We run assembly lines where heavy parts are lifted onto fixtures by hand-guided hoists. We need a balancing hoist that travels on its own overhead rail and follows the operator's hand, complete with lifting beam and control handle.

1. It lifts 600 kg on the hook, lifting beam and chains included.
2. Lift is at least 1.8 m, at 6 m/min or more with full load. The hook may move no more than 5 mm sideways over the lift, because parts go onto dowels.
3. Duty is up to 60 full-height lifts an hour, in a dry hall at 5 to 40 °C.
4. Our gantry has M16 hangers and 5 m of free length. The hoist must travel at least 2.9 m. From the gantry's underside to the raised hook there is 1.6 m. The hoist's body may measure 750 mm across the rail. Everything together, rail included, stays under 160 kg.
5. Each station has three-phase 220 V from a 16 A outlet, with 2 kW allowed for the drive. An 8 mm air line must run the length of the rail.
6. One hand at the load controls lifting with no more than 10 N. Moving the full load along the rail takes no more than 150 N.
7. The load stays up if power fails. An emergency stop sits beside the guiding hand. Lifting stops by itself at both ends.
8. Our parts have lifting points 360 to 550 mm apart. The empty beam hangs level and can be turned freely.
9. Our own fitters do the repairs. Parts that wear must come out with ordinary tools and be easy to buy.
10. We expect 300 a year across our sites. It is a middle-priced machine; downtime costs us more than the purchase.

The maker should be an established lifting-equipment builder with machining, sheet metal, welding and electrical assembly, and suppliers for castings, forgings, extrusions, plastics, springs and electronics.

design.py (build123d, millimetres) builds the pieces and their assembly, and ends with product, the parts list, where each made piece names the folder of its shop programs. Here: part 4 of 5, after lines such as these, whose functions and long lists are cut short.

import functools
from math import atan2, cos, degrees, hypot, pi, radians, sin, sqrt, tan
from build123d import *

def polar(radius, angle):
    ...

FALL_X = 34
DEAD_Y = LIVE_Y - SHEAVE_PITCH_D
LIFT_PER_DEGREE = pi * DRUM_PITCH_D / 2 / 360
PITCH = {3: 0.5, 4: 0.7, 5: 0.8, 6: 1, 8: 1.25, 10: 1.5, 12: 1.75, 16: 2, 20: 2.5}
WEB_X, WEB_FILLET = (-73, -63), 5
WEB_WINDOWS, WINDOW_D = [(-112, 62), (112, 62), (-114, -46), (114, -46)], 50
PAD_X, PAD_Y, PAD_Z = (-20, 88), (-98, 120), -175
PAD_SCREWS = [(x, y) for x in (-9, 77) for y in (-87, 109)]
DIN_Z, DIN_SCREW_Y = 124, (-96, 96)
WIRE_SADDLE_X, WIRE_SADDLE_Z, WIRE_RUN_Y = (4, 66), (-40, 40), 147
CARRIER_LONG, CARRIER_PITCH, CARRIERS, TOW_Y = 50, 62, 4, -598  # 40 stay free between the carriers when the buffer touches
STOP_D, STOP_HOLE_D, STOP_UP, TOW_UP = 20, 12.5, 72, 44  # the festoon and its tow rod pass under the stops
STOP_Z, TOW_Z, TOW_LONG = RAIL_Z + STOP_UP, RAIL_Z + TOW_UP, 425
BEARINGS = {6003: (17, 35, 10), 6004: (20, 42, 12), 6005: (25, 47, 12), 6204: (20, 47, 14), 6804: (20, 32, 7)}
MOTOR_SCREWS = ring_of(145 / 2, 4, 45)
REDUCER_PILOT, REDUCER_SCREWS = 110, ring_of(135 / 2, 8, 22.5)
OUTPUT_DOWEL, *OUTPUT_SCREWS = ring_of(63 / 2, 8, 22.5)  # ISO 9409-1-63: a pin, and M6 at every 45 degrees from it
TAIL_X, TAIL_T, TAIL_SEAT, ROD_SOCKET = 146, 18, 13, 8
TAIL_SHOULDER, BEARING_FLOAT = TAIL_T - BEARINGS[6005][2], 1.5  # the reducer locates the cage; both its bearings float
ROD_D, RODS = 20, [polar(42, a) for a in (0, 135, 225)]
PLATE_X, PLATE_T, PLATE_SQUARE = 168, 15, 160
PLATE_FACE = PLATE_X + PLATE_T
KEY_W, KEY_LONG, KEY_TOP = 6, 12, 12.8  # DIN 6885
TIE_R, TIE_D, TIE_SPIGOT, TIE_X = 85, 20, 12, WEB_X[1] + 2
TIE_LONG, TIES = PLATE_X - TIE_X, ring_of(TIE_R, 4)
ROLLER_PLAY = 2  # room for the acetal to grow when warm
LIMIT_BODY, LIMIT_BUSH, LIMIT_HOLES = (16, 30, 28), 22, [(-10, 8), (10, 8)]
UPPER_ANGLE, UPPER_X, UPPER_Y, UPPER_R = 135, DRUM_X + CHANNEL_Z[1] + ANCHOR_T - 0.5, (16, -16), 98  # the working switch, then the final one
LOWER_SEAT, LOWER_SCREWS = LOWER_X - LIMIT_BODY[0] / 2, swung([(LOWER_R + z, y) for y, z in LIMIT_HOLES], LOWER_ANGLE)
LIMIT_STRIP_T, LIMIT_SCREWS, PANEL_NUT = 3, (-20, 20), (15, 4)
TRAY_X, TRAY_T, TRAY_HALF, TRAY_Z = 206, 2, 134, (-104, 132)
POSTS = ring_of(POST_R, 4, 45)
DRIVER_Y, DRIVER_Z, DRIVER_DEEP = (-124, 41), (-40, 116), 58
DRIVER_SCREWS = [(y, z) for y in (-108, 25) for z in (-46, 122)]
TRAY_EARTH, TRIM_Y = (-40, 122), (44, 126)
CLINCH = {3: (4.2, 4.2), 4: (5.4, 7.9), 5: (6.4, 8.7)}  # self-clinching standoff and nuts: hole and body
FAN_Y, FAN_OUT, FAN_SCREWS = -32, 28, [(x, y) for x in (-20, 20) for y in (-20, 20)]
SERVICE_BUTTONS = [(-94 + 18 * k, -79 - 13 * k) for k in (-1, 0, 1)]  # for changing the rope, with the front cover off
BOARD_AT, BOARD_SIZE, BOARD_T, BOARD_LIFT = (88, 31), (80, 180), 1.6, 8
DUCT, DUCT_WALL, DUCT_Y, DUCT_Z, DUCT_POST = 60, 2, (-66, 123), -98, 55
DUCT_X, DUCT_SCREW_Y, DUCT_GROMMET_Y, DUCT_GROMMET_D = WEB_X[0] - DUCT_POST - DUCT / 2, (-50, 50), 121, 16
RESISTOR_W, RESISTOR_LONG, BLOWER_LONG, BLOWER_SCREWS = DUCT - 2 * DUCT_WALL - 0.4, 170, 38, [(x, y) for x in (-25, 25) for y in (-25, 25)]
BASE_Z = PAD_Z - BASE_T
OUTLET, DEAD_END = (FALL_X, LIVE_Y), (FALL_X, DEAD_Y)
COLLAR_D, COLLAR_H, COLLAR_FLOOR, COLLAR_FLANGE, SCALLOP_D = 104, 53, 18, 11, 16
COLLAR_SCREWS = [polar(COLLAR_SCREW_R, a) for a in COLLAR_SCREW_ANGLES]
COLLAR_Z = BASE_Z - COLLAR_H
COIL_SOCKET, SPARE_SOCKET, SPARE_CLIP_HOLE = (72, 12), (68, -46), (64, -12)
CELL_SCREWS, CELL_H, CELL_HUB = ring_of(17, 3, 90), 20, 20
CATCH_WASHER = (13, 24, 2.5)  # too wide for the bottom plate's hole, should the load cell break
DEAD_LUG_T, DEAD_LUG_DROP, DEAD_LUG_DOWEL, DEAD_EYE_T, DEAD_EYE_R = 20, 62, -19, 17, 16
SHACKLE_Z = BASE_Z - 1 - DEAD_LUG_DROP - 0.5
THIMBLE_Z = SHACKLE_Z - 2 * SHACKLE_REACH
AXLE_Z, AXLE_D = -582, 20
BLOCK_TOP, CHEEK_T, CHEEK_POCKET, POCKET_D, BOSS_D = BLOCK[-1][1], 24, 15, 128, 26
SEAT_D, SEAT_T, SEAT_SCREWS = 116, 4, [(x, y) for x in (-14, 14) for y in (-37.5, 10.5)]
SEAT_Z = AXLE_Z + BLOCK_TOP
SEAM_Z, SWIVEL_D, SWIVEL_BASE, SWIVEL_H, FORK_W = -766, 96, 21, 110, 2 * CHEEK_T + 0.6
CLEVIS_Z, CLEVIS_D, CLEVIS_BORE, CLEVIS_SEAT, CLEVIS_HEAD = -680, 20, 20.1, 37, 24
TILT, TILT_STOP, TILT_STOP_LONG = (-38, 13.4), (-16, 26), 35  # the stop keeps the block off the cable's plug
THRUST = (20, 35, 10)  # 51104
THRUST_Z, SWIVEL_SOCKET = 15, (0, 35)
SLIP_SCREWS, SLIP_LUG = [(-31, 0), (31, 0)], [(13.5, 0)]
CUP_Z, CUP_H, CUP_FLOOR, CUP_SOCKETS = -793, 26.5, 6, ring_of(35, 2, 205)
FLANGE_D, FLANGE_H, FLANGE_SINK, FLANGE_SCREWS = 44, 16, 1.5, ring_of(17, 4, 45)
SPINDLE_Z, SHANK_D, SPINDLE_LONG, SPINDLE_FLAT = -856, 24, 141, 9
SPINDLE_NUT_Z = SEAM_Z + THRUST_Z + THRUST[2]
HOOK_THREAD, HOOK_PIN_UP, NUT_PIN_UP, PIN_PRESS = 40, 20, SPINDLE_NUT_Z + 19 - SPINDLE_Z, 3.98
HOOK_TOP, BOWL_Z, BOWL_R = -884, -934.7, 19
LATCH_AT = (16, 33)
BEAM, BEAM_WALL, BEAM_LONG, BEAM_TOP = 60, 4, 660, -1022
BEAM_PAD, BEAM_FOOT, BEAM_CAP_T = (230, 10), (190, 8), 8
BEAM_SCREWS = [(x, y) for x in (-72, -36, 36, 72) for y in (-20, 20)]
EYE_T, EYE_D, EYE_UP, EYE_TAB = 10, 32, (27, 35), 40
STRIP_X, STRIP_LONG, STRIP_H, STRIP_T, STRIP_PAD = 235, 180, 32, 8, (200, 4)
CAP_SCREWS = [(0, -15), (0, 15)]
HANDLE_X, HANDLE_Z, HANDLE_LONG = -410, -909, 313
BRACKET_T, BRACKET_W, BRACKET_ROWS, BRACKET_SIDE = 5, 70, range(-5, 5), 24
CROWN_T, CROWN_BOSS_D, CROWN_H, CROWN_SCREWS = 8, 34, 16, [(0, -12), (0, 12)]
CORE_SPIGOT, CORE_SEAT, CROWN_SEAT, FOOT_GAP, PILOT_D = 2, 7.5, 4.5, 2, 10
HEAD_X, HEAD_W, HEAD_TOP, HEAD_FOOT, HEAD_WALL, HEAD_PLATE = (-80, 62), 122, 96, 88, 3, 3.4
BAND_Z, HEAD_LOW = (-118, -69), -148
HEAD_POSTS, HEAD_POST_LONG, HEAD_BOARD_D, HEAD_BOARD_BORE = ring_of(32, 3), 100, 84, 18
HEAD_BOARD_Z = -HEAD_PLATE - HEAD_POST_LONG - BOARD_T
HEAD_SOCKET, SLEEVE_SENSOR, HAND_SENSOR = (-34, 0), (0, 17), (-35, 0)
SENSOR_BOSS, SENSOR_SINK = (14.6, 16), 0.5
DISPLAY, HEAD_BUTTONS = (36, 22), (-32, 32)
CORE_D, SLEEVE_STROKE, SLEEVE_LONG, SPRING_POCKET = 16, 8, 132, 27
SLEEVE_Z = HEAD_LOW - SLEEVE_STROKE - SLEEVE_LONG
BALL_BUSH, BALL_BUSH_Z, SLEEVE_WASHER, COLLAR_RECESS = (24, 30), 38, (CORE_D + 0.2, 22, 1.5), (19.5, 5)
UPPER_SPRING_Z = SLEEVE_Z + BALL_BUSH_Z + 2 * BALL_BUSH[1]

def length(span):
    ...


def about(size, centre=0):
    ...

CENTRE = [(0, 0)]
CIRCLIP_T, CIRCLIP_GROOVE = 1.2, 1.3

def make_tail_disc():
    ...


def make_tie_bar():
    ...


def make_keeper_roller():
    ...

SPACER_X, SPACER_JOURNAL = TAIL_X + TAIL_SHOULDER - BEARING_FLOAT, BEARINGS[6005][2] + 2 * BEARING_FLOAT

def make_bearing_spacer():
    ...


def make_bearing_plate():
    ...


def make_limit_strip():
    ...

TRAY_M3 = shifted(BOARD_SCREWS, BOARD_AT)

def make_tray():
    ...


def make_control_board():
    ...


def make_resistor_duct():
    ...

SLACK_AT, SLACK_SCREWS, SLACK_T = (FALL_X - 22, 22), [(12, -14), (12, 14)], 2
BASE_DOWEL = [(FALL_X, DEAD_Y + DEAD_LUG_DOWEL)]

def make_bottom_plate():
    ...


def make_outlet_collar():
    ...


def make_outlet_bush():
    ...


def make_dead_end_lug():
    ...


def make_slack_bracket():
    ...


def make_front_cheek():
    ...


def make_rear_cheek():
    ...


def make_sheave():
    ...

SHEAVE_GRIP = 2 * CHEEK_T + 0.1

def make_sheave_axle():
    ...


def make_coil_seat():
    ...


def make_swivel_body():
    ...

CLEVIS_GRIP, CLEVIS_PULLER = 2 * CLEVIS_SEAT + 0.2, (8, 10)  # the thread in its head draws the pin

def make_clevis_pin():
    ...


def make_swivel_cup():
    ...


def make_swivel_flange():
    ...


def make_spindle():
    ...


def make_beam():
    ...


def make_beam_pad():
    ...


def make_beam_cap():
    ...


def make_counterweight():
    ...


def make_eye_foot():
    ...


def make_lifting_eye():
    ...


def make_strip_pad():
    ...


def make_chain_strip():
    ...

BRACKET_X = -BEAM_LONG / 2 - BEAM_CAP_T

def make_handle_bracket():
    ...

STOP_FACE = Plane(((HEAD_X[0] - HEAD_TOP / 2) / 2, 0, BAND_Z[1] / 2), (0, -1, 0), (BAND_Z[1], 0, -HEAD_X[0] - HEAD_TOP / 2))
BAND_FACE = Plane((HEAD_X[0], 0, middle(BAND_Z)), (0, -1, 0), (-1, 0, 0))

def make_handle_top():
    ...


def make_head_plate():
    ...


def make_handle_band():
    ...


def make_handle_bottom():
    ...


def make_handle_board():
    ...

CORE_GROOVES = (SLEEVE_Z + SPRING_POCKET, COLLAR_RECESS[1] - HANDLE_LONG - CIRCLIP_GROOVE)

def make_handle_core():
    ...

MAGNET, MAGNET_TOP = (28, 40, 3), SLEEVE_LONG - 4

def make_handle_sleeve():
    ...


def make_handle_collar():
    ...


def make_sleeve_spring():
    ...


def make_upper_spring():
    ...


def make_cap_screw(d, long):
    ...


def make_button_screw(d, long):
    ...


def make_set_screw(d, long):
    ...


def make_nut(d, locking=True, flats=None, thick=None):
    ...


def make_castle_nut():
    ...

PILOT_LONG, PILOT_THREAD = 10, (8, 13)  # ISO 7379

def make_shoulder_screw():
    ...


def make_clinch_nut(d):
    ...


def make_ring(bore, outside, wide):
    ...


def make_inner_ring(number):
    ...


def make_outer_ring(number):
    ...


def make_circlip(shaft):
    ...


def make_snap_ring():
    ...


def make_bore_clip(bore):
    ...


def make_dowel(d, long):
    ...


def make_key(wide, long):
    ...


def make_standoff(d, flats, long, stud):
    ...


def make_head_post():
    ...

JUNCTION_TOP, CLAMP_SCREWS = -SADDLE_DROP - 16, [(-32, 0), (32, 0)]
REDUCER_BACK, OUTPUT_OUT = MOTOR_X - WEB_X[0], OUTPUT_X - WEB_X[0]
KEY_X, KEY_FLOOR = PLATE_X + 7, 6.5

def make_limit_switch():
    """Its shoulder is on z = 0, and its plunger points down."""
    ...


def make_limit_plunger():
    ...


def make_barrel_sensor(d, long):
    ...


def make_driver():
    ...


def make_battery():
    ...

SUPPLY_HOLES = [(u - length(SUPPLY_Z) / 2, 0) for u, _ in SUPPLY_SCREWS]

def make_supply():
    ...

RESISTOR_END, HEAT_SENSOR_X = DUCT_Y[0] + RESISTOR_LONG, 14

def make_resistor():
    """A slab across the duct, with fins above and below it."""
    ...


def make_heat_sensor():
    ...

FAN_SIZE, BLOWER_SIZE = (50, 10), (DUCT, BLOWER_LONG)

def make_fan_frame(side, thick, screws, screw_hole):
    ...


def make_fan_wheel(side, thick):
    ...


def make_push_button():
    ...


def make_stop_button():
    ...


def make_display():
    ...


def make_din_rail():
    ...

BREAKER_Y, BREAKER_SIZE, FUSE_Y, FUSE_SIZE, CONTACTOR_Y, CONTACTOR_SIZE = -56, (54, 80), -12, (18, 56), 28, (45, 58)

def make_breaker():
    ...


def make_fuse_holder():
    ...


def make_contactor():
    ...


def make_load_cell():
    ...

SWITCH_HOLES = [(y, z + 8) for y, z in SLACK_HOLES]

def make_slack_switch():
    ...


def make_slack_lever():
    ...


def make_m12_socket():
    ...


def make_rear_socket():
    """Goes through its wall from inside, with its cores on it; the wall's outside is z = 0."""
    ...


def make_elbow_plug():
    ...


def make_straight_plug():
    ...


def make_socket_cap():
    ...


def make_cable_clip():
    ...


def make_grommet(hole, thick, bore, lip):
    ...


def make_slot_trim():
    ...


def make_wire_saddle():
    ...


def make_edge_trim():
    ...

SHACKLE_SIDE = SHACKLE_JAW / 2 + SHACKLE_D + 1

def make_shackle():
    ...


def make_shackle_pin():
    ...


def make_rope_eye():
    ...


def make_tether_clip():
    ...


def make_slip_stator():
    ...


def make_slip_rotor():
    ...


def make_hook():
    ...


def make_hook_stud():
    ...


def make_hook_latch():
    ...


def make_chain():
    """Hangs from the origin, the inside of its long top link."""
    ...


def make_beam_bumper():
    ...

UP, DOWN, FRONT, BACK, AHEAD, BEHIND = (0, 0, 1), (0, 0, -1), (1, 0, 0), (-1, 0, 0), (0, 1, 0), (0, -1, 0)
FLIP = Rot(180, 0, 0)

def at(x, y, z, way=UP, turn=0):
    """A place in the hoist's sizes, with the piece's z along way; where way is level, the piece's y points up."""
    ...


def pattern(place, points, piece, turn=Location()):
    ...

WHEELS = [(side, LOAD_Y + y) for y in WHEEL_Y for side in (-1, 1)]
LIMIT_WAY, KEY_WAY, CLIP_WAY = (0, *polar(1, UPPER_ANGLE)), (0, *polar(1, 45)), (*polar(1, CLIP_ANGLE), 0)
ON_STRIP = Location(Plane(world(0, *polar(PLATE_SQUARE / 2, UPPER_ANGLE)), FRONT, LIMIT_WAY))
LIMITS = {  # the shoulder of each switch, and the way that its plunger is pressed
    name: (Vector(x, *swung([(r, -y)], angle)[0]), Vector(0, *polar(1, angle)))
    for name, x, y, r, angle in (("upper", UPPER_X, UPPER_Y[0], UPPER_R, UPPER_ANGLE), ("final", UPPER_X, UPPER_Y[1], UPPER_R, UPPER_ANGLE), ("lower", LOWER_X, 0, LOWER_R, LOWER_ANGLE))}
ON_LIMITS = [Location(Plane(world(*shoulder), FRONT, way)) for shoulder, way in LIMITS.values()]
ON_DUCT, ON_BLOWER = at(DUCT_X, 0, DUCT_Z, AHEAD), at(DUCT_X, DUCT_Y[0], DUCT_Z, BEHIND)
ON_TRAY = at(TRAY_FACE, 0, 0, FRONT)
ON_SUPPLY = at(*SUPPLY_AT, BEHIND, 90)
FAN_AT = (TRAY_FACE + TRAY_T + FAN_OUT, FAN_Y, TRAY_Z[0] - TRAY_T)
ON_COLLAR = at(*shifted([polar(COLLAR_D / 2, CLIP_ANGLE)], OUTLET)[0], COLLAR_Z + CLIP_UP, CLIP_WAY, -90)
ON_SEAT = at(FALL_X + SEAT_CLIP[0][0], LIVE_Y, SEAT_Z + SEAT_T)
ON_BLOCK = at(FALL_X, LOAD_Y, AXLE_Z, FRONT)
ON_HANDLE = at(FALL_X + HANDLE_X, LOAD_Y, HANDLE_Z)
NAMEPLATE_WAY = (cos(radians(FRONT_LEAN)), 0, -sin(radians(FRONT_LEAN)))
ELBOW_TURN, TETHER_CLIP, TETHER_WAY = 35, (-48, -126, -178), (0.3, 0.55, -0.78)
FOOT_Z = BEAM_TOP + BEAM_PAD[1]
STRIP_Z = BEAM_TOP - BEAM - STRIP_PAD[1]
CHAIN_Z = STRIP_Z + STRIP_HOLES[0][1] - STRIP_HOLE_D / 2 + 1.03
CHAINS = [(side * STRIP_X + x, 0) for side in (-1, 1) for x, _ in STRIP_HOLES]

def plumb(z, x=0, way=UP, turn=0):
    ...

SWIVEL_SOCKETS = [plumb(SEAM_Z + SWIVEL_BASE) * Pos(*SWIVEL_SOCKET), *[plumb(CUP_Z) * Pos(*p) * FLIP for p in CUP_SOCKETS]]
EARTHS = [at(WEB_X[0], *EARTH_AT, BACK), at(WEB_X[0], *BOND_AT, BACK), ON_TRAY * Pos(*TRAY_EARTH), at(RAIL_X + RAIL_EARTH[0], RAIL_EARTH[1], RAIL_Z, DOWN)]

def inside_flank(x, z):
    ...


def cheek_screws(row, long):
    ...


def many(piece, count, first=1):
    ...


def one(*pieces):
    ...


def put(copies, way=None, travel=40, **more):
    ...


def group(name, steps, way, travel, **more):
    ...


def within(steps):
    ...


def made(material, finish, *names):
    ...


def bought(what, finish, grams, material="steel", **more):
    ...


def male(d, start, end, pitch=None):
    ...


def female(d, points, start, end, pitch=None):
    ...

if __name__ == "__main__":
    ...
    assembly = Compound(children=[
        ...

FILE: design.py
        at(TAIL_X, 0, 0, FRONT) * make_tail_disc(),  # Tail disc-1
        at(TAIL_X + TAIL_SHOULDER, 0, 0, FRONT) * make_inner_ring(6005),  # Tail bearing inner-1
        at(TAIL_X + TAIL_SHOULDER, 0, 0, FRONT) * make_outer_ring(6005),  # Tail bearing outer-1
        *pattern(at(TAIL_X + TAIL_SEAT, 0, 0, FRONT), RODS, make_cap_screw(8, 20)),  # Rod screw
        at(SPACER_X, 0, 0, FRONT) * make_bearing_spacer(),  # Bearing spacer-1
        at(KEY_X, *polar(KEY_FLOOR, 45), KEY_WAY, 90) * make_key(KEY_W, KEY_LONG),  # Screw key-1
        *pattern(at(TIE_X, 0, 0, FRONT), TIES, make_tie_bar()),  # Tie bar
        *pattern(at(TIE_X + ROLLER_PLAY / 2, 0, 0, FRONT), TIES, make_keeper_roller()),  # Keeper roller
        at(PLATE_X, 0, 0, FRONT, 45) * make_bearing_plate(),  # Bearing plate-1
        *[at(x, *p, way) * make_nut(10) for x, way in ((WEB_X[0], BACK), (PLATE_FACE, FRONT)) for p in TIES],  # Tie nut
        at(PLATE_FACE, 0, 0, FRONT) * make_nut(16),  # Screw nut-1
        ON_STRIP * make_limit_strip(),  # Limit strip-1
        *pattern(ON_STRIP, [(PLATE_X + PLATE_T / 2, y, LIMIT_STRIP_T) for y in LIMIT_SCREWS], make_cap_screw(5, 12)),  # Limit strip screw
        *[place * make_limit_switch() for place in ON_LIMITS[:2]],  # Limit switch
        *[place * make_limit_plunger() for place in ON_LIMITS[:2]],  # Limit plunger
        ON_LIMITS[2] * make_limit_switch(),  # Lower limit switch-1
        ON_LIMITS[2] * make_limit_plunger(),  # Lower limit plunger-1
        *pattern(ON_STRIP, [(UPPER_X, y, z) for z in (LIMIT_STRIP_T, -PANEL_NUT[1]) for y in UPPER_Y], make_nut(12, False, *PANEL_NUT)),  # Limit switch nut
        *pattern(at(LOWER_SEAT + LIMIT_BODY[0], 0, 0, FRONT), LOWER_SCREWS, make_cap_screw(4, 25)),  # Limit switch screw

        *pattern(at(PLATE_FACE, 0, 0, FRONT), POSTS, make_standoff(5, 10, TRAY_X - PLATE_FACE, 10)),  # Tray post
        at(TRAY_X, 0, 0, FRONT) * make_tray(),  # Tray-1
        *pattern(at(TRAY_X, 0, 0, FRONT), DRIVER_SCREWS, make_clinch_nut(4), FLIP),  # Tray nut
        at(TRAY_X, *TRAY_EARTH, BACK) * make_clinch_nut(5),  # Earth nut-1
        at(TRAY_X, 0, TRAY_Z[1], FRONT) * make_edge_trim(),  # Edge trim-1
        *pattern(ON_TRAY, POSTS, make_button_screw(5, 10)),  # Tray screw
        ON_TRAY * make_driver(),  # Servo driver-1
        ON_TRAY * Pos(-10, 90, DRIVER_DEEP) * make_battery(),  # Encoder battery-1
        *pattern(ON_TRAY * Pos(0, 0, 6), DRIVER_SCREWS, make_cap_screw(4, 12)),  # Driver screw
        ON_SUPPLY * make_supply(),  # Power supply-1
        *pattern(ON_SUPPLY * Pos(0, 0, -TRAY_T), SUPPLY_HOLES, make_cap_screw(3, 5), FLIP),  # Supply screw
        at(*FAN_AT) * make_fan_frame(*FAN_SIZE, FAN_SCREWS, 3),  # Fan frame-1
        at(*FAN_AT) * make_fan_wheel(*FAN_SIZE),  # Fan wheel-1
        *pattern(at(*FAN_AT) * Pos(0, 0, -TRAY_T), FAN_SCREWS, make_cap_screw(3, 10), FLIP),  # Fan screw
        *pattern(ON_TRAY, SERVICE_BUTTONS, make_push_button()),  # Service button
        *pattern(ON_TRAY * Pos(0, 0, -TRAY_T - 6), SERVICE_BUTTONS, make_nut(12, False), Rot(0, 0, 30)),  # Service button nut
        *pattern(at(TRAY_X, 0, 0, FRONT), TRAY_M3, make_ring(3, CLINCH[3][1], TRAY_T + BOARD_LIFT)),  # Board post
        ON_TRAY * Pos(*BOARD_AT, BOARD_LIFT) * make_control_board(),  # Control board-1
        *pattern(ON_TRAY * Pos(0, 0, BOARD_LIFT + BOARD_T), TRAY_M3, make_cap_screw(3, 6)),  # Board screw
        at(WEB_X[0], 0, DIN_Z, BACK) * make_din_rail(),  # DIN rail-1
        *[at(WEB_X[0] - 1, y, DIN_Z, BACK) * make_button_screw(5, 10) for y in DIN_SCREW_Y],  # DIN rail screw
        at(WEB_X[0], BREAKER_Y, DIN_Z, BACK) * make_breaker(),  # Breaker-1
        at(WEB_X[0], FUSE_Y, DIN_Z, BACK) * make_fuse_holder(),  # Supply fuse-1
        at(WEB_X[0], CONTACTOR_Y, DIN_Z, BACK) * make_contactor(),  # Contactor-1
        *[place * make_ring(5.3, 10, 1) for place in EARTHS],  # Earth lug
        *[place * Pos(0, 0, 1) * make_cap_screw(5, 10) for place in EARTHS],  # Earth screw
        *pattern(at(WEB_X[0], 0, 0, FRONT), WEB_WINDOWS[:2], make_grommet(WINDOW_D, length(WEB_X), 38, 3)),  # Grommet
        at(0, 0, 0, FRONT) * make_slot_trim(),  # Slot grommet-1
        *[inside_flank(x, z) * make_wire_saddle() for x in WIRE_SADDLE_X for z in WIRE_SADDLE_Z],  # Wire saddle
        *[at(WEB_X[0], y, DUCT_Z, BACK) * make_standoff(6, 13, DUCT_POST, 10) for y in DUCT_SCREW_Y],  # Duct post

        ON_DUCT * make_resistor_duct(),  # Resistor duct-1
        at(DUCT_X, DUCT_GROMMET_Y, DUCT_Z + DUCT / 2, DOWN) * make_grommet(DUCT_GROMMET_D, DUCT_WALL, 12, 2),  # Duct grommet-1
        ON_DUCT * make_resistor(),  # Braking resistor-1
        at(DUCT_X + HEAT_SENSOR_X, RESISTOR_END, DUCT_Z, AHEAD) * make_heat_sensor(),  # Resistor sensor-1
        *[at(DUCT_X - DUCT / 2, y, DUCT_Z, BACK) * make_cap_screw(6, 70) for y in DUCT_SCREW_Y],  # Resistor screw
        ON_BLOWER * make_fan_frame(*BLOWER_SIZE, BLOWER_SCREWS, 3.6),  # Duct fan frame-1
        ON_BLOWER * make_fan_wheel(*BLOWER_SIZE),  # Duct fan wheel-1
        *pattern(ON_BLOWER * Pos(0, 0, BLOWER_LONG), BLOWER_SCREWS, make_cap_screw(3, 45)),  # Duct fan screw

        at(0, 0, BASE_Z) * make_bottom_plate(),  # Bottom plate-1
        *pattern(at(0, 0, BASE_Z), PAD_SCREWS, make_cap_screw(8, 25), FLIP),  # Bottom screw
        at(*OUTLET, COLLAR_Z) * make_outlet_collar(),  # Outlet collar-1
        at(*OUTLET, COLLAR_Z) * make_outlet_bush(),  # Outlet bush-1
        *pattern(at(*OUTLET, BASE_Z - COLLAR_FLANGE), COLLAR_SCREWS, make_cap_screw(5, 20), FLIP),  # Collar screw
        *[place * make_cable_clip() for place in (ON_COLLAR, ON_SEAT)],  # Coil clip
        *[place * Pos(0, 0, 1) * make_button_screw(4, 6) for place in (ON_COLLAR, ON_SEAT)],  # Coil clip screw
        at(*DEAD_END, PAD_Z) * make_load_cell(),  # Load cell-1
        *pattern(at(*DEAD_END, PAD_Z + CELL_H - 2), CELL_SCREWS, make_cap_screw(4, 25)),  # Cell screw
        at(*DEAD_END, PAD_Z + CELL_H + 2) * make_ring(*CATCH_WASHER),  # Catch washer-1
        at(*DEAD_END, PAD_Z + CELL_H + 2 + CATCH_WASHER[2]) * make_cap_screw(12, 50),  # Dead end screw-1
        at(FALL_X - DEAD_LUG_T / 2, DEAD_Y, BASE_Z - 1, FRONT) * make_dead_end_lug(),  # Dead end lug-1
        at(*BASE_DOWEL[0], BASE_Z - 9) * make_dowel(6, 16),  # Dead end dowel-1
        at(*SLACK_AT, PAD_Z) * make_slack_bracket(),  # Slack bracket-1
        *pattern(at(*SLACK_AT, PAD_Z + SLACK_T), SLACK_SCREWS, make_cap_screw(4, 10)),  # Slack bracket screw
        at(*SLACK_AT, PAD_Z, FRONT) * make_slack_switch(),  # Slack switch-1
        at(*SLACK_AT, PAD_Z, FRONT) * make_slack_lever(),  # Slack lever-1
        *pattern(at(SLACK_AT[0] - SLACK_T, SLACK_AT[1], PAD_Z, FRONT), SWITCH_HOLES, make_cap_screw(4, 10), FLIP),  # Slack switch screw
        *[at(*p, BASE_Z, DOWN) * make_m12_socket() for p in (COIL_SOCKET, SPARE_SOCKET)],  # M12 socket
        at(*COIL_SOCKET, BASE_Z, DOWN, -ELBOW_TURN) * make_elbow_plug(),  # Angled plug-1
        at(*SPARE_SOCKET, BASE_Z, DOWN) * make_socket_cap(),  # Socket cap-1
        at(*DEAD_END, SHACKLE_Z, UP, 180) * make_shackle(),  # Shackle-1
        at(*DEAD_END, THIMBLE_Z, DOWN, -90) * make_shackle(),  # Shackle-2
        at(FALL_X - SHACKLE_SIDE, DEAD_Y, SHACKLE_Z, BACK) * make_shackle_pin(),  # Shackle pin-1
        at(FALL_X, DEAD_Y + SHACKLE_SIDE, THIMBLE_Z, AHEAD) * make_shackle_pin(),  # Shackle pin-2
        at(*DEAD_END, THIMBLE_Z) * make_rope_eye(),  # Rope eye-1
        at(*TETHER_CLIP, TETHER_WAY) * Rot(90, 0, 0) * make_tether_clip(),  # Tether clip-1

        ON_BLOCK * make_front_cheek(),  # Front cheek-1
        plumb(AXLE_Z, 0, BACK) * make_rear_cheek(),  # Rear cheek-1
        *cheek_screws("top", 25),  # Cheek top screw
        *cheek_screws("side", 25),  # Cheek side screw
        *cheek_screws("foot", 30),  # Cheek foot screw
        ON_BLOCK * make_sheave(),  # Sheave-1
        *pattern(ON_BLOCK, [(0, 0, z) for z in (-BEARINGS[6004][2], 0)], make_inner_ring(6004)),  # Sheave bearing inner
        *pattern(ON_BLOCK, [(0, 0, z) for z in (-BEARINGS[6004][2], 0)], make_outer_ring(6004)),  # Sheave bearing outer
        plumb(AXLE_Z, CHEEK_T, BACK) * make_sheave_axle(),  # Sheave axle-1
        plumb(AXLE_Z, CHEEK_T - SHEAVE_GRIP, BACK) * make_circlip(AXLE_D),  # Sheave circlip-1
        at(*OUTLET, SEAT_Z) * make_coil_seat(),  # Coil seat-1
        *pattern(at(*OUTLET, SEAT_Z + SEAT_T), SEAT_SCREWS, make_button_screw(4, 12)),  # Seat screw
        plumb(SEAM_Z) * make_swivel_body(),  # Swivel body-1
        plumb(CLEVIS_Z, CLEVIS_SEAT, BACK) * make_clevis_pin(),  # Clevis pin-1
        plumb(CLEVIS_Z, CLEVIS_SEAT - CLEVIS_GRIP, BACK) * make_circlip(CLEVIS_D),  # Clevis circlip-1
        plumb(SEAM_Z + SWIVEL_BASE) * Pos(*TILT_STOP) * make_standoff(6, 10, TILT_STOP_LONG, 10),  # Tilt stop-1
        plumb(SEAM_Z + THRUST_Z) * make_ring(THRUST[0] + 1, THRUST[1], THRUST[2] / 2),  # Thrust housing washer-1
        plumb(SEAM_Z + THRUST_Z + THRUST[2] / 2) * make_ring(THRUST[0], THRUST[1] - 0.4, THRUST[2] / 2),  # Thrust shaft washer-1
        plumb(SEAM_Z) * make_inner_ring(6804),  # Swivel bearing inner-1
        plumb(SEAM_Z) * make_outer_ring(6804),  # Swivel bearing outer-1
        plumb(SPINDLE_NUT_Z) * make_castle_nut(),  # Spindle nut-1
        plumb(SPINDLE_Z + NUT_PIN_UP, 0, AHEAD) * Pos(0, 0, -14) * make_dowel(4, 28),  # Nut pin-1
        plumb(SEAM_Z) * make_slip_stator(),  # Slip ring stator-1
        plumb(CUP_Z + CUP_FLOOR) * make_slip_rotor(),  # Slip ring rotor-1
        *pattern(plumb(SEAM_Z - 2), SLIP_SCREWS, make_cap_screw(3, 8), FLIP),  # Slip ring screw
        *[place * make_rear_socket() for place in SWIVEL_SOCKETS],  # Swivel socket
        *[place * make_nut(12, False, *PANEL_NUT) for place in SWIVEL_SOCKETS],  # Swivel socket nut
        plumb(SEAM_Z + SWIVEL_BASE) * Pos(*SWIVEL_SOCKET) * Rot(0, 0, 90) * make_elbow_plug(),  # Angled plug-2
        plumb(CUP_Z) * make_swivel_cup(),  # Swivel cup-1
        plumb(CUP_Z) * Pos(*CUP_SOCKETS[0]) * FLIP * make_straight_plug(),  # Lead plug-1
        plumb(CUP_Z) * Pos(*CUP_SOCKETS[1]) * FLIP * make_socket_cap(),  # Socket cap-2
        plumb(CUP_Z - FLANGE_H) * make_swivel_flange(),  # Swivel flange-1
        *pattern(plumb(CUP_Z - FLANGE_H + FLANGE_SINK), FLANGE_SCREWS, make_cap_screw(3, 20), FLIP),  # Flange screw
        plumb(CUP_Z - FLANGE_H / 2, SPINDLE_FLAT + 12, FRONT) * make_set_screw(6, 12),  # Flange set screw-1
        plumb(SPINDLE_Z) * make_spindle(),  # Spindle-1
        plumb(BOWL_Z) * make_hook(),  # Hook-1
        plumb(HOOK_TOP) * make_hook_stud(),  # Hook stud-1
        plumb(SPINDLE_Z + HOOK_PIN_UP, -SHANK_D / 2, FRONT) * make_dowel(4, SHANK_D),  # Hook pin-1
        plumb(BOWL_Z) * Pos(0, *LATCH_AT) * make_hook_latch(),  # Hook latch-1
        plumb(BOWL_Z, -5, FRONT) * Pos(*LATCH_AT) * make_dowel(4, 10),  # Latch pin-1

        plumb(BEAM_TOP - BEAM / 2, 0, FRONT) * make_beam(),  # Beam-1
        plumb(BEAM_TOP) * make_beam_pad(),  # Beam pad-1
        plumb(BEAM_TOP - BEAM / 2, -BEAM_LONG / 2, BACK) * make_beam_cap(),  # Beam cap-1
        *[plumb(STRIP_Z, x) * pad for pad in [make_strip_pad()] for x in about(BEAM_LONG - STRIP_PAD[0])],  # Strip pad
        *pattern(plumb(STRIP_Z, 0, BEHIND), [(side * STRIP_X, 0, -STRIP_T / 2) for side in (-1, 1)], make_chain_strip()),  # Chain strip
        plumb(FOOT_Z) * make_eye_foot(),  # Eye foot-1
        plumb(FOOT_Z + BEAM_FOOT[1], 0, BEHIND) * Pos(0, 0, -EYE_T / 2) * make_lifting_eye(),  # Lifting eye-1
        *pattern(plumb(FOOT_Z + BEAM_FOOT[1]), BEAM_SCREWS, make_cap_screw(8, 16)),  # Eye screw
        plumb(BEAM_TOP - BEAM / 2, BEAM_LONG / 2, FRONT) * make_counterweight(),  # Counterweight-1
        plumb(BEAM_TOP - BEAM / 2, BEAM_LONG / 2, FRONT) * make_beam_bumper(),  # Beam bumper-1
        *pattern(plumb(CHAIN_Z), CHAINS, make_chain()),  # Chain

        plumb(HANDLE_Z, BRACKET_X, BACK) * make_handle_bracket(),  # Handle bracket-1
        *pattern(plumb(BEAM_TOP - BEAM / 2, BRACKET_X - BRACKET_T, BACK), CAP_SCREWS, make_button_screw(8, 16)),  # Bracket screw
        ON_HANDLE * make_head_plate(),  # Head plate-1
        *pattern(ON_HANDLE * Pos(0, 0, CROWN_H + BRACKET_T), CROWN_SCREWS, make_cap_screw(5, 20)),  # Head plate screw
        ON_HANDLE * make_handle_top(),  # Handle top-1
        ON_HANDLE * make_handle_band(),  # Handle band-1
        ON_HANDLE * make_handle_bottom(),  # Handle bottom-1
        ON_HANDLE * Pos(0, 0, HEAD_BOARD_Z) * make_handle_board(),  # Handle board-1
        *pattern(ON_HANDLE * Pos(0, 0, HEAD_BOARD_Z + BOARD_T), HEAD_POSTS, make_head_post()),  # Head post
        *pattern(ON_HANDLE * Pos(0, 0, HEAD_BOARD_Z - HEAD_WALL), HEAD_POSTS, make_cap_screw(3, 10), FLIP),  # Head floor screw
        *pattern(ON_HANDLE * Pos(0, 0, CROWN_SEAT), HEAD_POSTS, make_cap_screw(3, 16)),  # Head crown screw
        ON_HANDLE * Pos(*HEAD_SOCKET, CROWN_T) * Rot(0, 0, 30) * make_m12_socket(),  # M12 socket-3
        ON_HANDLE * Pos(*HEAD_SOCKET, CROWN_T) * make_straight_plug(),  # Lead plug-2
        ON_HANDLE * STOP_FACE.location * make_stop_button(),  # Stop button-1
        ON_HANDLE * STOP_FACE.location * Pos(0, 0, -HEAD_WALL - 8) * make_nut(16, False),  # Stop button nut-1
        ON_HANDLE * BAND_FACE.location * make_display(),  # Display-1
        *pattern(ON_HANDLE * BAND_FACE.location, [(y, 0) for y in HEAD_BUTTONS], make_push_button()),  # Menu button
        *pattern(ON_HANDLE * BAND_FACE.location, [(y, 0, -HEAD_WALL - 6) for y in HEAD_BUTTONS], make_nut(12, False), Rot(0, 0, 30)),  # Menu button nut
        ON_HANDLE * Pos(*SLEEVE_SENSOR, HEAD_LOW + SENSOR_SINK) * make_barrel_sensor(8, 20),  # Sleeve sensor-1
        ON_HANDLE * Pos(*HAND_SENSOR, HEAD_LOW + SENSOR_SINK) * make_barrel_sensor(8, 20),  # Hand sensor-1
        *pattern(ON_HANDLE * Pos(0, 0, HEAD_LOW + SENSOR_BOSS[1]), [SLEEVE_SENSOR, HAND_SENSOR], make_nut(8, False), Rot(0, 0, 30)),  # Sensor nut
        ON_HANDLE * make_handle_core(),  # Handle core-1
        ON_HANDLE * Pos(0, 0, CORE_SEAT) * make_cap_screw(8, 20),  # Core screw-1
        ON_HANDLE * Pos(0, 0, -HANDLE_LONG) * FLIP * make_shoulder_screw(),  # Core shoulder screw-1
        *pattern(ON_HANDLE, [(0, 0, z) for z in (CORE_GROOVES[0], CORE_GROOVES[1] + CIRCLIP_GROOVE - CIRCLIP_T)], make_snap_ring()),  # Core circlip
        ON_HANDLE * Pos(0, 0, SLEEVE_Z) * make_handle_sleeve(),  # Handle sleeve-1
        ON_HANDLE * Pos(0, 0, SLEEVE_Z + MAGNET_TOP - MAGNET[2]) * make_ring(*MAGNET),  # Sleeve magnet-1
        ON_HANDLE * Pos(0, 0, SLEEVE_Z + MAGNET_TOP) * make_bore_clip(MAGNET[1]),  # Magnet circlip-1
        *pattern(ON_HANDLE, [(0, 0, UPPER_SPRING_Z - k * BALL_BUSH[1]) for k in (2, 1)], make_ring(CORE_D + 0.04, *BALL_BUSH)),  # Sleeve ball bush
        ON_HANDLE * Pos(0, 0, CORE_GROOVES[0] - SLEEVE_WASHER[2]) * make_ring(*SLEEVE_WASHER),  # Sleeve washer-1
        ON_HANDLE * Pos(0, 0, UPPER_SPRING_Z) * make_upper_spring(),  # Upper spring-1
        ON_HANDLE * Pos(0, 0, SLEEVE_Z - SLEEVE_STROKE) * make_sleeve_spring(),  # Sleeve spring-1
        ON_HANDLE * Pos(0, 0, -HANDLE_LONG) * make_handle_collar(),  # Handle collar-1
    ])

    drive_steps = [
        put(one("Housing")),
        put([*many("Grommet", 2), "Slot grommet-1"], BACK, 70),
        put(many("Wire saddle", 4), path=[[0, -30, 0], [160, 0, 0]]),
        put(many("Tie bar", 4), FRONT, 210),
        put(many("Tie nut", 4), BACK, 70),
        put(one("Reducer case", "Reducer output", "Reducer input"), BACK, 100),
        put(many("Reducer screw", 8), FRONT, 280),
        put(one("Lower limit switch", "Lower limit plunger"), FRONT, 200),
        put(many("Limit switch screw", 2), FRONT, 200),
        put(one("Motor stator", "Motor rotor", "Motor brake", "Motor encoder"), BACK, 70),
        put(many("Motor screw", 4), BACK, 200),
        put(one("Output dowel"), FRONT, 250),
        *group("cage", [
            put(one("Drive disc")), put(one("Pilot bearing inner", "Pilot bearing outer"), FRONT), put(many("Drive rod", 3), FRONT), put(many("Rod foot screw", 3), BACK)], FRONT, 250),
        put(many("Output screw", 7), FRONT, 250),
        *group("drum", [
            put(one("Drum")), put(many("Drum bush", 3), BACK, 90), put(many("Drum bush", 3, 4), FRONT), put(["Drum circlip-1"], BACK, 70),
            *group("ball screw", [put(one("Ball screw", "Ball nut")), put(one("Drum key"), AHEAD)], FRONT, 190), put(["Drum circlip-2"], FRONT, 90),
            put(one("Rope clamp"), FRONT, 80), put(many("Rope anchor screw", 4), FRONT, 90)], FRONT, 230),
        *group("tail", [put(one("Tail disc")), put(one("Tail bearing inner", "Tail bearing outer"), FRONT)], FRONT, 70),
        put(many("Rod screw", 3), FRONT, 70),
        put(one("Bearing spacer"), FRONT, 50),
        put(one("Screw key"), KEY_WAY),
        put(many("Keeper roller", 4), FRONT, 260),
        *group("end plate", [
            put(one("Limit strip")),
            *[step for k in (1, 2) for step in group(f"limit {k}", [put([f"Limit switch-{k}", f"Limit plunger-{k}"]), put([f"Limit switch nut-{k}"], -Vector(LIMIT_WAY))], LIMIT_WAY, 40)],
            put(many("Limit switch nut", 2, 3), -Vector(LIMIT_WAY)), put(one("Bearing plate"), -Vector(LIMIT_WAY)), put(many("Limit strip screw", 2), LIMIT_WAY)], FRONT, 100),
        put([*many("Tie nut", 4, 5), "Screw nut-1"], FRONT),
    ]
    electric_steps = [
        put(many("Tray post", 4), FRONT),
        *group("tray", [
            put(one("Tray")), put([*many("Tray nut", 4), *many("Board post", 6), "Earth nut-1"], BACK), put(one("Edge trim"), UP),
            *[step for k in (1, 2, 3) for step in (put([f"Service button-{k}"], FRONT), put([f"Service button nut-{k}"], BACK))],
            put(one("Fan frame", "Fan wheel"), FRONT, 70), put(many("Fan screw", 4), DOWN), put(one("Power supply"), BACK, 100), put(many("Supply screw", 2), AHEAD),
            put(["Earth lug-3"], FRONT, 70), put(["Earth screw-3"], FRONT)], FRONT, 110),
        put(many("Tray screw", 4), FRONT, 70),
        put(one("Servo driver", "Encoder battery"), FRONT, 70),
        put(one("Control board"), FRONT, 70),
        put([*many("Driver screw", 4), *many("Board screw", 6)], FRONT, 80),
        *group("switchgear", [
            put(one("DIN rail")), put(one("Supply fuse"), BEHIND, 120), put(one("Breaker"), BEHIND, 90), put(one("Contactor"), AHEAD, 110)], UP, 0, path=[[-70, 0, 0], [0, 0, 200]]),
        put([*many("DIN rail screw", 2), *many("Earth lug", 2)], BACK, 80),
        put(many("Earth screw", 2), BACK, 80),
        put(one("Mains gland"), BEHIND, 50),
        put(many("Duct post", 2), BACK, 300),
        *group("duct", [
            put(one("Resistor duct")), put(one("Duct grommet"), UP),
            *group("resistor", [put(one("Braking resistor", "Resistor sensor")), put(one("Duct fan frame", "Duct fan wheel"), BEHIND), put(many("Duct fan screw", 4), BEHIND, 60)], BEHIND, 190)], BACK, 250),
        put(many("Resistor screw", 2), BACK, 250),
    ]
    outside_steps = [
        *group("underside", [
            put(one("Bottom plate")), put(many("M12 socket", 2), DOWN), put(one("Load cell"), UP), put(many("Cell screw", 3), UP),
            *group("dead end", [put(one("Dead end lug")), put(one("Dead end dowel"), UP)], DOWN, 30), put(one("Catch washer"), UP), put(one("Dead end screw"), UP, 60),
            put(one("Slack bracket"), UP), put(many("Slack bracket screw", 2), UP, 60), put(one("Slack switch", "Slack lever"), UP), put(many("Slack switch screw", 2), BACK),
            *group("outlet", [put(one("Outlet collar")), put(one("Outlet bush"), UP, 60), put(one("Coil clip"), CLIP_WAY), put(one("Coil clip screw"), CLIP_WAY)], DOWN, 90),
            put(many("Collar screw", 3), DOWN, 90)], DOWN, 90),
        put(many("Bottom screw", 4), DOWN, 110),
        *group("hanger", [put(one("Hanger plate")), put(many("Hanger lug", 2), UP)], UP, 60),
        put(many("Hanger screw", 4), UP, 90),
        put(one("Front cover"), FRONT, 200),
        put(one("Motor cover"), BACK, 260),
        put(many("Cover screw", 8), UP),
        put(many("Keel screw", 2), DOWN),
        put(one("Nameplate"), NAMEPLATE_WAY),
        *group("shackles", [put(["Shackle-1"]), put(["Shackle-2"], UP, 140)], DOWN, 40),
        put(["Shackle pin-1"], BACK, 60),
        put(one("Rope eye"), DOWN),
        put(["Shackle pin-2"], AHEAD, 60),
        put(one("Angled plug"), path=[[0, 0, -10], [60, -30, 0]]),
        put(one("Socket cap"), DOWN, 80),
    ]
    block_steps = [
        put(one("Rear cheek")),
        *group("sheave", [put(one("Sheave")), *[put([f"Sheave bearing inner-{k}", f"Sheave bearing outer-{k}"], FRONT) for k in (1, 2)]], FRONT, 30),
        put(one("Front cheek"), FRONT),
        put(one("Sheave axle"), FRONT, 60),
        put(one("Sheave circlip"), BACK),
        put([*many("Cheek top screw", 2), *many("Cheek side screw", 2), *many("Cheek foot screw", 4)], FRONT, 50),
        put(one("Coil seat"), UP),
        put([*many("Seat screw", 4), "Coil clip-2"], UP),
        put(["Coil clip screw-2"], UP),
    ]
    stator_steps = [
        put(one("Swivel body")),
        put(one("Swivel bearing inner", "Swivel bearing outer"), DOWN),
        put(one("Slip ring stator", "Slip ring rotor", "Swivel socket"), DOWN, 50),
        put(one("Swivel socket nut"), UP, 100),
        put(many("Slip ring screw", 2), DOWN),
        put(one("Thrust housing washer", "Thrust shaft washer"), UP, 100),
    ]
    cup_steps = [
        put(one("Swivel cup")), put(one("Swivel flange"), DOWN), put(many("Flange screw", 4), DOWN), put(many("Swivel socket", 2, 2), UP, 50), put(many("Swivel socket nut", 2, 2), DOWN),
    ]
    head_steps = [
        put(one("Handle top")),
        put(one("Stop button"), STOP_FACE.z_dir), put(one("Stop button nut"), path=[list(STOP_FACE.z_dir * -30), [0, 0, -80]]),
        *group("crown", [put(one("Head plate")), put(["M12 socket-3"], UP)], UP, 20),
        *group("band", [
            put(one("Handle band")), put(many("Menu button", 2), BACK), put(many("Menu button nut", 2), path=[[20, 0, 0], [0, 0, 50]]), put(one("Display"), BACK)], DOWN, 50),
        *group("head floor", [
            put(one("Handle bottom")), put(one("Sleeve sensor", "Hand sensor"), UP, 50), put(many("Sensor nut", 2), UP, 50),
            put(one("Handle board"), UP), put(many("Head floor screw", 3), DOWN, 70), put(many("Head post", 3), UP)], DOWN, 130),
        put(many("Head crown screw", 3), UP),
    ]
    handle_steps = [
        put(one("Handle core")), put(["Core circlip-1"], DOWN, 60), put(one("Sleeve washer"), DOWN, 60), put(one("Sleeve spring"), DOWN, 60), put(one("Handle collar"), DOWN), put(["Core circlip-2"], DOWN),
        *group("sleeve", [put(one("Handle sleeve")), *[put([bush], UP, 110) for bush in many("Sleeve ball bush", 2)], put(one("Sleeve magnet"), UP), put(one("Magnet circlip"), UP)], UP, 300),
        put(one("Upper spring"), UP, 200),
        *group("head", head_steps, UP, 160),
        put(one("Core screw"), UP),
    ]
    spreader_steps = [
        put(one("Beam")), put(one("Beam pad"), UP), put(many("Strip pad", 2), DOWN), put(many("Chain strip", 2), DOWN), put(one("Beam cap"), BACK), put(one("Counterweight"), FRONT),
        *group("eye", [put(one("Eye foot")), put(one("Lifting eye"), UP)], UP, 20),
        put(many("Eye screw", 8), UP, 100),
        put(one("Beam bumper"), FRONT, 80),
        put(one("Handle bracket"), BACK),
        put(many("Bracket screw", 2), BACK, 110),
        *group("handle", handle_steps, BACK, 110),
        put(many("Head plate screw", 2), UP),
        put(one("Core shoulder screw"), DOWN),
        put(["Lead plug-2"], UP),
    ]
    trolley_steps = [
        put(one("Trolley plate")),
        put(one("Trolley boss"), BACK),
        put(many("Trolley axle", 2), FRONT, 60),
        put(many("Axle circlip", 2), BACK),
        *[step for k, (side, _) in enumerate(WHEELS, 1) for step in (
            *group(f"wheel {k}", [
                put([f"Trolley wheel-{k}"]), put([f"Wheel bearing inner-{k}", f"Wheel bearing outer-{k}"], (side, 0, 0)), put([f"Wheel bore circlip-{k}"], (side, 0, 0))], (side, 0, 0), 30),
            put([f"Wheel circlip-{k}"], (side, 0, 0)))],
        *[put([f"Guide stud-{k}", f"Guide roller-{k}"], UP, 110) for k in (1, 2)],
        put(["Buffer-1"], BEHIND),
        put(["Buffer-2"], AHEAD),
        *group("tow rod", [put(one("Tow rod")), put(["Tow nut-1"], AHEAD), put(["Tow nut-2"], BEHIND)], BEHIND, 60),
        put(one("Tow carrier", "Mains socket"), BEHIND),
        put(one("Mains plug"), DOWN),
    ]
    hoist_steps = [*drive_steps, *electric_steps, *outside_steps]
    swivel_steps = [
        *stator_steps, *group("cup", cup_steps, DOWN, 30), put(one("Spindle"), DOWN, 100), put(one("Flange set screw"), FRONT, 50), put(one("Spindle nut"), UP, 90), put(one("Nut pin"), BEHIND, 70),
        put(one("Tilt stop"), UP, 110), put(["Angled plug-2"], UP, 90),
        put(one("Hook", "Hook stud"), DOWN, 50), put(one("Hook pin"), FRONT), put(["Lead plug-1", "Socket cap-2"], DOWN, 20),
    ]
    plungers = dict(zip(LIMITS, [*many("Limit plunger", 2), "Lower limit plunger-1"]))
    moving = {
        **{f"carrier {k}": [f"Carrier-{k}"] for k in range(1, CARRIERS + 1)},
        **{f"wheel {k}": [f"Trolley wheel-{k}", f"Wheel bearing outer-{k}", f"Wheel bore circlip-{k}"] for k in range(1, 5)},
        **{f"guide {k}": [f"Guide roller-{k}"] for k in (1, 2)},
        **{f"keeper {k}": [f"Keeper roller-{k}"] for k in range(1, 5)},
        "rotor": one("Motor rotor", "Reducer input"),
        "cage": [*one("Reducer output", "Output dowel", "Drive disc", "Tail disc", "Pilot bearing outer", "Tail bearing outer"),
                 *many("Output screw", 7), *many("Drive rod", 3), *many("Rod foot screw", 3), *many("Rod screw", 3)],
        "drum": [*one("Drum", "Ball nut", "Drum key", "Rope clamp"), *many("Drum bush", 6), *many("Drum circlip", 2), *many("Rope anchor screw", 4)],
        **{f"{name} plunger": [plunger] for name, plunger in plungers.items()},
        "fan": one("Fan wheel"),
        "duct fan": one("Duct fan wheel"),
        "slack lever": one("Slack lever"),
        **{f"shackle {k}": [f"Shackle-{k}", f"Shackle pin-{k}"] for k in (1, 2)},
        "thimble": one("Rope eye"),
        "sheave": ["Sheave-1", *many("Sheave bearing outer", 2)],
        "latch": one("Hook latch"),
        "sleeve": [*one("Handle sleeve", "Sleeve magnet", "Magnet circlip"), *many("Sleeve ball bush", 2)],
        "sleeve washer": one("Sleeve washer"),
    }
    turning = [*within(cup_steps), *within(spreader_steps), *many("Chain", len(CHAINS)), "Socket cap-2", *one(
        "Swivel bearing inner", "Slip ring rotor", "Thrust shaft washer", "Spindle", "Flange set screw", "Spindle nut", "Nut pin", "Hook", "Hook stud", "Hook pin", "Latch pin", "Lead plug")]
    taken = {c for copies in moving.values() for c in copies}

    MOTOR = "AC servo motor 220 V 2 kW, 9.55 N m at 2000 rpm, 130 flange, with 24 V 14 N m brake and absolute encoder"
    REDUCER = "planetary reducer 110, two stages, 50:1, flange output ISO 9409-1-63, 330 N m"
    DRIVER = "servo driver 3 x 220 V 2 kW, CAN, with 24 V logic supply, two STO inputs, brake and ready outputs and encoder battery box"
    RESISTOR = "finned braking resistor 50 ohm, 600 W in forced air, 170 x 56 x 56, with temperature sensor"
    SCREW = "ball screw 25 x 8 with keyed cylindrical nut"
    HOOK = "forged shank hook 1 t, its shank machined to order: M16 with a cross slot"
    TOW = "festoon tow carrier with CEE socket 16 A"
    SLIP = "through-bore slip ring 20 mm, 8 ways of 2 A"
    SLACK = "limit switch with sprung roller lever 24 V"
    LIMIT = "limit switch with roller plunger and M12 x 1 bush, positive opening, 24 V"
    LOWER_LIMIT = "limit switch with roller plunger and plain neck, side mounting, positive opening, 24 V"
    GUIDE = "stud guide roller 27, M8"
    FAN, BLOWER = "fan 50 x 10, 24 V 2 W", "fan 60 x 38, 24 V 10 W"
    THRUST_BEARING = "thrust ball bearing 51104"
    ORANGE, YELLOW, BLACK = "#e8642c paint", "#e6b422 paint", "black plastic"
    standard = {  # cap screws are class 10.9; screws in metal go in with medium thread locker, except the earth screws
        "ISO4762 M3x5": ["Supply screw"], "ISO4762 M3x6": ["Board screw"], "ISO4762 M3x8": ["Slip ring screw"], "ISO4762 M3x10": ["Fan screw", "Head floor screw"], "ISO4762 M3x20": ["Flange screw"],
        "ISO4762 M4x12": ["Driver screw"], "ISO4762 M4x10": ["Slack bracket screw", "Slack switch screw"], "ISO4762 M4x25": ["Cell screw", "Cheek side screw", "Limit switch screw"],
        "ISO4762 M5x10": ["Earth screw"], "ISO4762 M5x12": ["Limit strip screw"], "ISO4762 M5x16": ["Rail cap screw"], "ISO4762 M5x20": ["Head plate screw", "Collar screw"],
        "ISO4762 M5x25": ["Cheek top screw"], "ISO4762 M5x30": ["Cheek foot screw"], "ISO10642 M6x16": ["Reducer screw", "Rod foot screw"], "ISO4762 M6x25": ["Output screw"], "ISO4762 M6x70": ["Resistor screw"],
        "ISO4762 M8x16": ["Eye screw", "End clamp screw"], "ISO4762 M8x20": ["Rod screw", "Core screw"], "ISO4762 M8x25": ["Motor screw", "Bottom screw"],
        "ISO4762 M10x30": ["Hanger screw"], "ISO4762 M12x50": ["Dead end screw"], "ISO4762 M12x120": ["Stop bolt"], "ISO7380 M6x16": ["Rope anchor screw"], "ISO7380 M8x16": ["Bracket screw"],
        "ISO7380 M4x6": ["Coil clip screw"], "ISO7380 M4x12": ["Seat screw"], "ISO7380 M5x10": ["Tray screw", "DIN rail screw"], "ISO7380 M5x12": ["Cover screw", "Keel screw"],
        "ISO4026 M6x12": ["Flange set screw"], "ISO4762 M3x16": ["Head crown screw"], "ISO4762 M3x45": ["Duct fan screw"], f"ROD M8x{TOW_LONG}": ["Tow rod"],
        "ISO7040 M10": ["Tie nut"], "ISO7040 M12": ["Stop nut"], "ISO7040 M16": ["Screw nut"], "ISO7040 M6": ["Terminal nut"],
        "CLINCH M4": ["Tray nut"], "CLINCH M5": ["Earth nut"], "STANDOFF M3x10": ["Board post"], "ISO7089 M12": ["Catch washer"],
        "ISO4035 M12x1": ["Coupling nut", "Service button nut", "Menu button nut"], "ISO4035 M16x1": ["Stop button nut"],
        "ISO4035 M8": ["Tow nut"], "ISO4035 M8x1": ["Sensor nut"],
        "ISO2338 6x16": ["Output dowel", "Dead end dowel"], "ISO2338 4x28": ["Nut pin"], "ISO2338 4x24": ["Hook pin"], "ISO2338 4x10": ["Latch pin"],
        **{f"BEARING {number}": [f"{place} bearing {ring}" for place in places for ring in ("inner", "outer")]
           for number, places in ((6204, ("Wheel",)), (6005, ("Tail",)), (6003, ("Pilot",)), (6004, ("Sheave",)), (6804, ("Swivel",)))},
    }
    BLACKENED = ("Cheek top screw", "Cheek side screw", "Eye screw", "Flange screw", "Cover screw", "Keel screw")
    PER_MM = 1 / LIFT_PER_DEGREE

    product = {
        "name": "Servo balancing hoist, 600 kg, on its rail",
        "yearly": 300,
        "pieces": {
            **made("aluminium 6063-T6", "anodised aluminium", "Rail"),
            **made("aluminium 5052-H32", "aluminium", "Rail cap"),
            **made("aluminium 6063-T6", "aluminium", "Resistor duct"),
            **made("aluminium A356", ORANGE, "Housing"),  # the foundry heat treats it to T6 before it is milled
            **made("aluminium 6061-T6", ORANGE, "Bottom plate", "Outlet collar", "Front cheek", "Rear cheek"),
            **made("aluminium 6061-T6", "anodised aluminium", "Bearing plate", "Handle collar"),
            **made("aluminium 6061-T6", "black anodised", "Swivel cup", "Swivel flange", "Head plate"),
            **made("aluminium 7075-T6", "black anodised", "Swivel body"),
            **made("PC-ABS V0", "#2b2c30 plastic", "Front cover", "Motor cover"),
            **made("PET", "white plastic", "Nameplate"),
            **made("ABS", "#e8642c plastic", "Handle top", "Handle bottom"),
            **made("ABS", BLACK, "Handle band"),
            **made("acetal (POM)", "white plastic", "Trolley wheel", "Keeper roller"),
            **made("acetal (POM)", BLACK, "Outlet bush", "Handle sleeve"),
            **made("structural steel S355", "zinc steel", "Trolley plate", "Trolley boss", "Hanger plate", "Hanger lug", "Rope clamp"),
            **made("structural steel S355", ORANGE, "Dead end lug", "Coil seat"),
            **made("structural steel S355", YELLOW, "Beam", "Beam pad", "Beam cap", "Counterweight", "Strip pad", "Chain strip", "Eye foot", "Lifting eye"),
            **made("mild steel S235", "black paint", "Handle bracket"),
            **made("mild steel S235", "zinc steel", "Stop sleeve"),
            **made("galvanised steel DX51D", "zinc steel", "Tray", "Limit strip", "Slack bracket"),
            **made("steel C45", "blackened steel", "Drum", "Drive disc", "Tail disc", "Tie bar", "Bearing spacer", "Trolley axle", "Sheave"),
            **made("hardened shaft steel", "steel", "Drive rod", "Handle core"),
            **made("alloy steel 42CrMo4", "zinc steel", "Hanger pin", "Clevis pin", "Spindle"),
            **made("alloy steel 42CrMo4", "brass", "Sheave axle"),
            **made("stainless steel 304", "stainless steel", "Sleeve spring", "Upper spring"),
            **made("FR4", "green plastic", "Control board", "Handle board"),
            **{name: {"bought": size, "finish": "blackened steel" if name in BLACKENED else "steel" if size.startswith(("BEARING", "ISO2338")) else "zinc steel"} for size, names in standard.items() for name in names},
            "Wheel circlip": bought("circlip DIN 471 20 x 1.2", "blackened steel", 1.3, "spring steel", flexible=True),
            "Sheave circlip": bought("circlip DIN 471 20 x 1.2", "blackened steel", 1.3, "spring steel", flexible=True),
            "Hanger circlip": bought("circlip DIN 471 25 x 1.2", "blackened steel", 1.9, "spring steel", flexible=True),
            "Axle circlip": bought("circlip DIN 471 25 x 1.2", "blackened steel", 1.9, "spring steel", flexible=True),
            "Wheel bore circlip": bought("circlip DIN 472 47 x 1.75", "blackened steel", 6, "spring steel", flexible=True),
            "Magnet circlip": bought("circlip DIN 472 40 x 1.75, austenitic", "stainless steel", 5, "stainless spring steel 301", flexible=True),
            "Clevis circlip": bought("circlip DIN 471 20 x 1.2", "blackened steel", 1.3, "spring steel", flexible=True),
            "Drum circlip": bought("circlip DIN 472 40 x 1.75", "blackened steel", 5, "spring steel", flexible=True),
            "Core circlip": bought("circlip without lugs SW 16 x 1.2", "blackened steel", 0.8, "spring steel", flexible=True),
            "Core shoulder screw": bought("shoulder screw ISO 7379 10 x 10, M8", "steel", 20, threads=male(PILOT_THREAD[0], 0, -PILOT_THREAD[1])),
            "Sleeve washer": bought("shim washer DIN 988 16 x 22 x 1.5", "steel", 2),
            "Sleeve ball bush": bought("linear ball bearing KH1630, 16 x 24 x 30", "steel", 27),
            "Spindle nut": bought("castle nut DIN 935 M20", "zinc steel", 72, threads=female(20, CENTRE, 0, 22)),
            **{name: bought("panel nut M12 x 1", "nickel", 3, "brass", threads=female(12, CENTRE, 0, PANEL_NUT[1], 1)) for name in ("Limit switch nut", "Swivel socket nut")},
            "Duct post": bought("hexagon standoff M6 x 55", "aluminium", 22, "aluminium", threads=[*male(6, 0, -10), *female(6, CENTRE, DUCT_POST, DUCT_POST - 12)]),
            "Tilt stop": bought("hexagon standoff M6 x 35", "blackened steel", 23, threads=male(6, 0, -10)),
            "Grommet": bought("rubber grommet for a 50 mm hole in a 10 mm wall", "black rubber", 18, "rubber"),
            "Slot grommet": bought("rubber grommet strip for a 10 mm wall", "black rubber", 8, "rubber"),
            "Duct grommet": bought("silicone grommet for a 16 mm hole in a 2 mm wall", "black rubber", 1, "silicone"),
            "Drum key": bought("parallel key DIN 6885 A 5 x 5 x 20", "steel", 4),
            "Wire saddle": bought("self-adhesive wire saddle", "white plastic", 2, "PA6"),
            "Edge trim": bought("self-adhesive edge trim for 2 mm sheet", BLACK, 3, "PVC"),
            "Screw key": bought("parallel key DIN 6885 A 6 x 6 x 12", "steel", 3),
            "Drum bush": bought("wrapped PTFE-lined bush 20 x 23 x 25", "bronze", 19, "bronze"),
            "Tray post": bought("hexagon standoff M5 x 23", "zinc steel", 15, threads=[*male(5, 0, -10), *female(5, CENTRE, TRAY_X - PLATE_FACE, TRAY_X - PLATE_FACE - 10)]),
            "Head post": bought("hexagon spacer M3 x 100", "brass", 21, "brass", threads=[*female(3, CENTRE, 0, 10), *female(3, CENTRE, HEAD_POST_LONG, HEAD_POST_LONG - 10)]),
            "Hose coupling": bought("bulkhead push-in coupling M12 x 1 for 8 mm hose", "nickel", 24, "brass", threads=male(12, 0, -14, 1)),
            "Wire terminal": bought("swaged M6 stud for 3 mm wire rope", "stainless steel", 9, threads=male(6, 0, -14)),
            "Buffer": bought("rubber buffer 30 x 40 with M8 stud", "black rubber", 45, "rubber", threads=male(8, 0, -12)),
            "Guide stud": bought(GUIDE, "steel", 18, threads=male(8, 0, -12)),
            "Guide roller": bought(GUIDE, BLACK, 12, "PA6"),
            "Carrier": bought("festoon carrier for flat cable", BLACK, 190, "PA6"),
            "End clamp": bought("festoon end clamp with mains terminal box", BLACK, 330, "PA6", threads=female(8, CLAMP_SCREWS, -12, -2)),

            "Tow carrier": bought(TOW, BLACK, 290, "PA6", threads=[{"male": False, "d": 8, "pitch": PITCH[8], "from": [0, CARRIER_LONG / 2, TOW_UP], "to": [0, 5, TOW_UP]}]),
            "Mains socket": bought(TOW, BLACK, 170, "PA6"),
            "Mains plug": bought("CEE mains plug 16 A, 3P + E, 230 V", BLACK, 150, "PA6"),
            "Mains gland": bought("cable gland M20 x 1.5", "nickel", 35, "brass", threads=male(20, 0, -8, 1.5)),
            "Motor stator": bought(MOTOR, "black paint", 4900),
            "Motor rotor": bought(MOTOR, "steel", 2000),
            "Motor brake": bought(MOTOR, "black paint", 1350),
            "Motor encoder": bought(MOTOR, "red plastic", 150, "PA6"),
            "Reducer case": bought(REDUCER, "aluminium", 3600, threads=[*female(6, REDUCER_SCREWS, 0, -11), *female(8, MOTOR_SCREWS, REDUCER_BACK, REDUCER_BACK + 20)]),
            "Reducer output": bought(REDUCER, "steel", 2500, threads=female(6, OUTPUT_SCREWS, OUTPUT_OUT, OUTPUT_OUT - 13)),
            "Reducer input": bought(REDUCER, "steel", 500),
            "Ball screw": bought(SCREW, "steel", 720, threads=male(16, PLATE_FACE - 0.5, PLATE_FACE + 21)),
            "Ball nut": bought(SCREW, "steel", 290),
            "Limit switch": bought(LIMIT, "blue plastic", 55, "zinc", threads=male(12, 0, -LIMIT_BUSH, 1)),
            "Limit plunger": bought(LIMIT, "stainless steel", 10),
            "Lower limit switch": bought(LOWER_LIMIT, "blue plastic", 55, "zinc"),
            "Lower limit plunger": bought(LOWER_LIMIT, "stainless steel", 10),
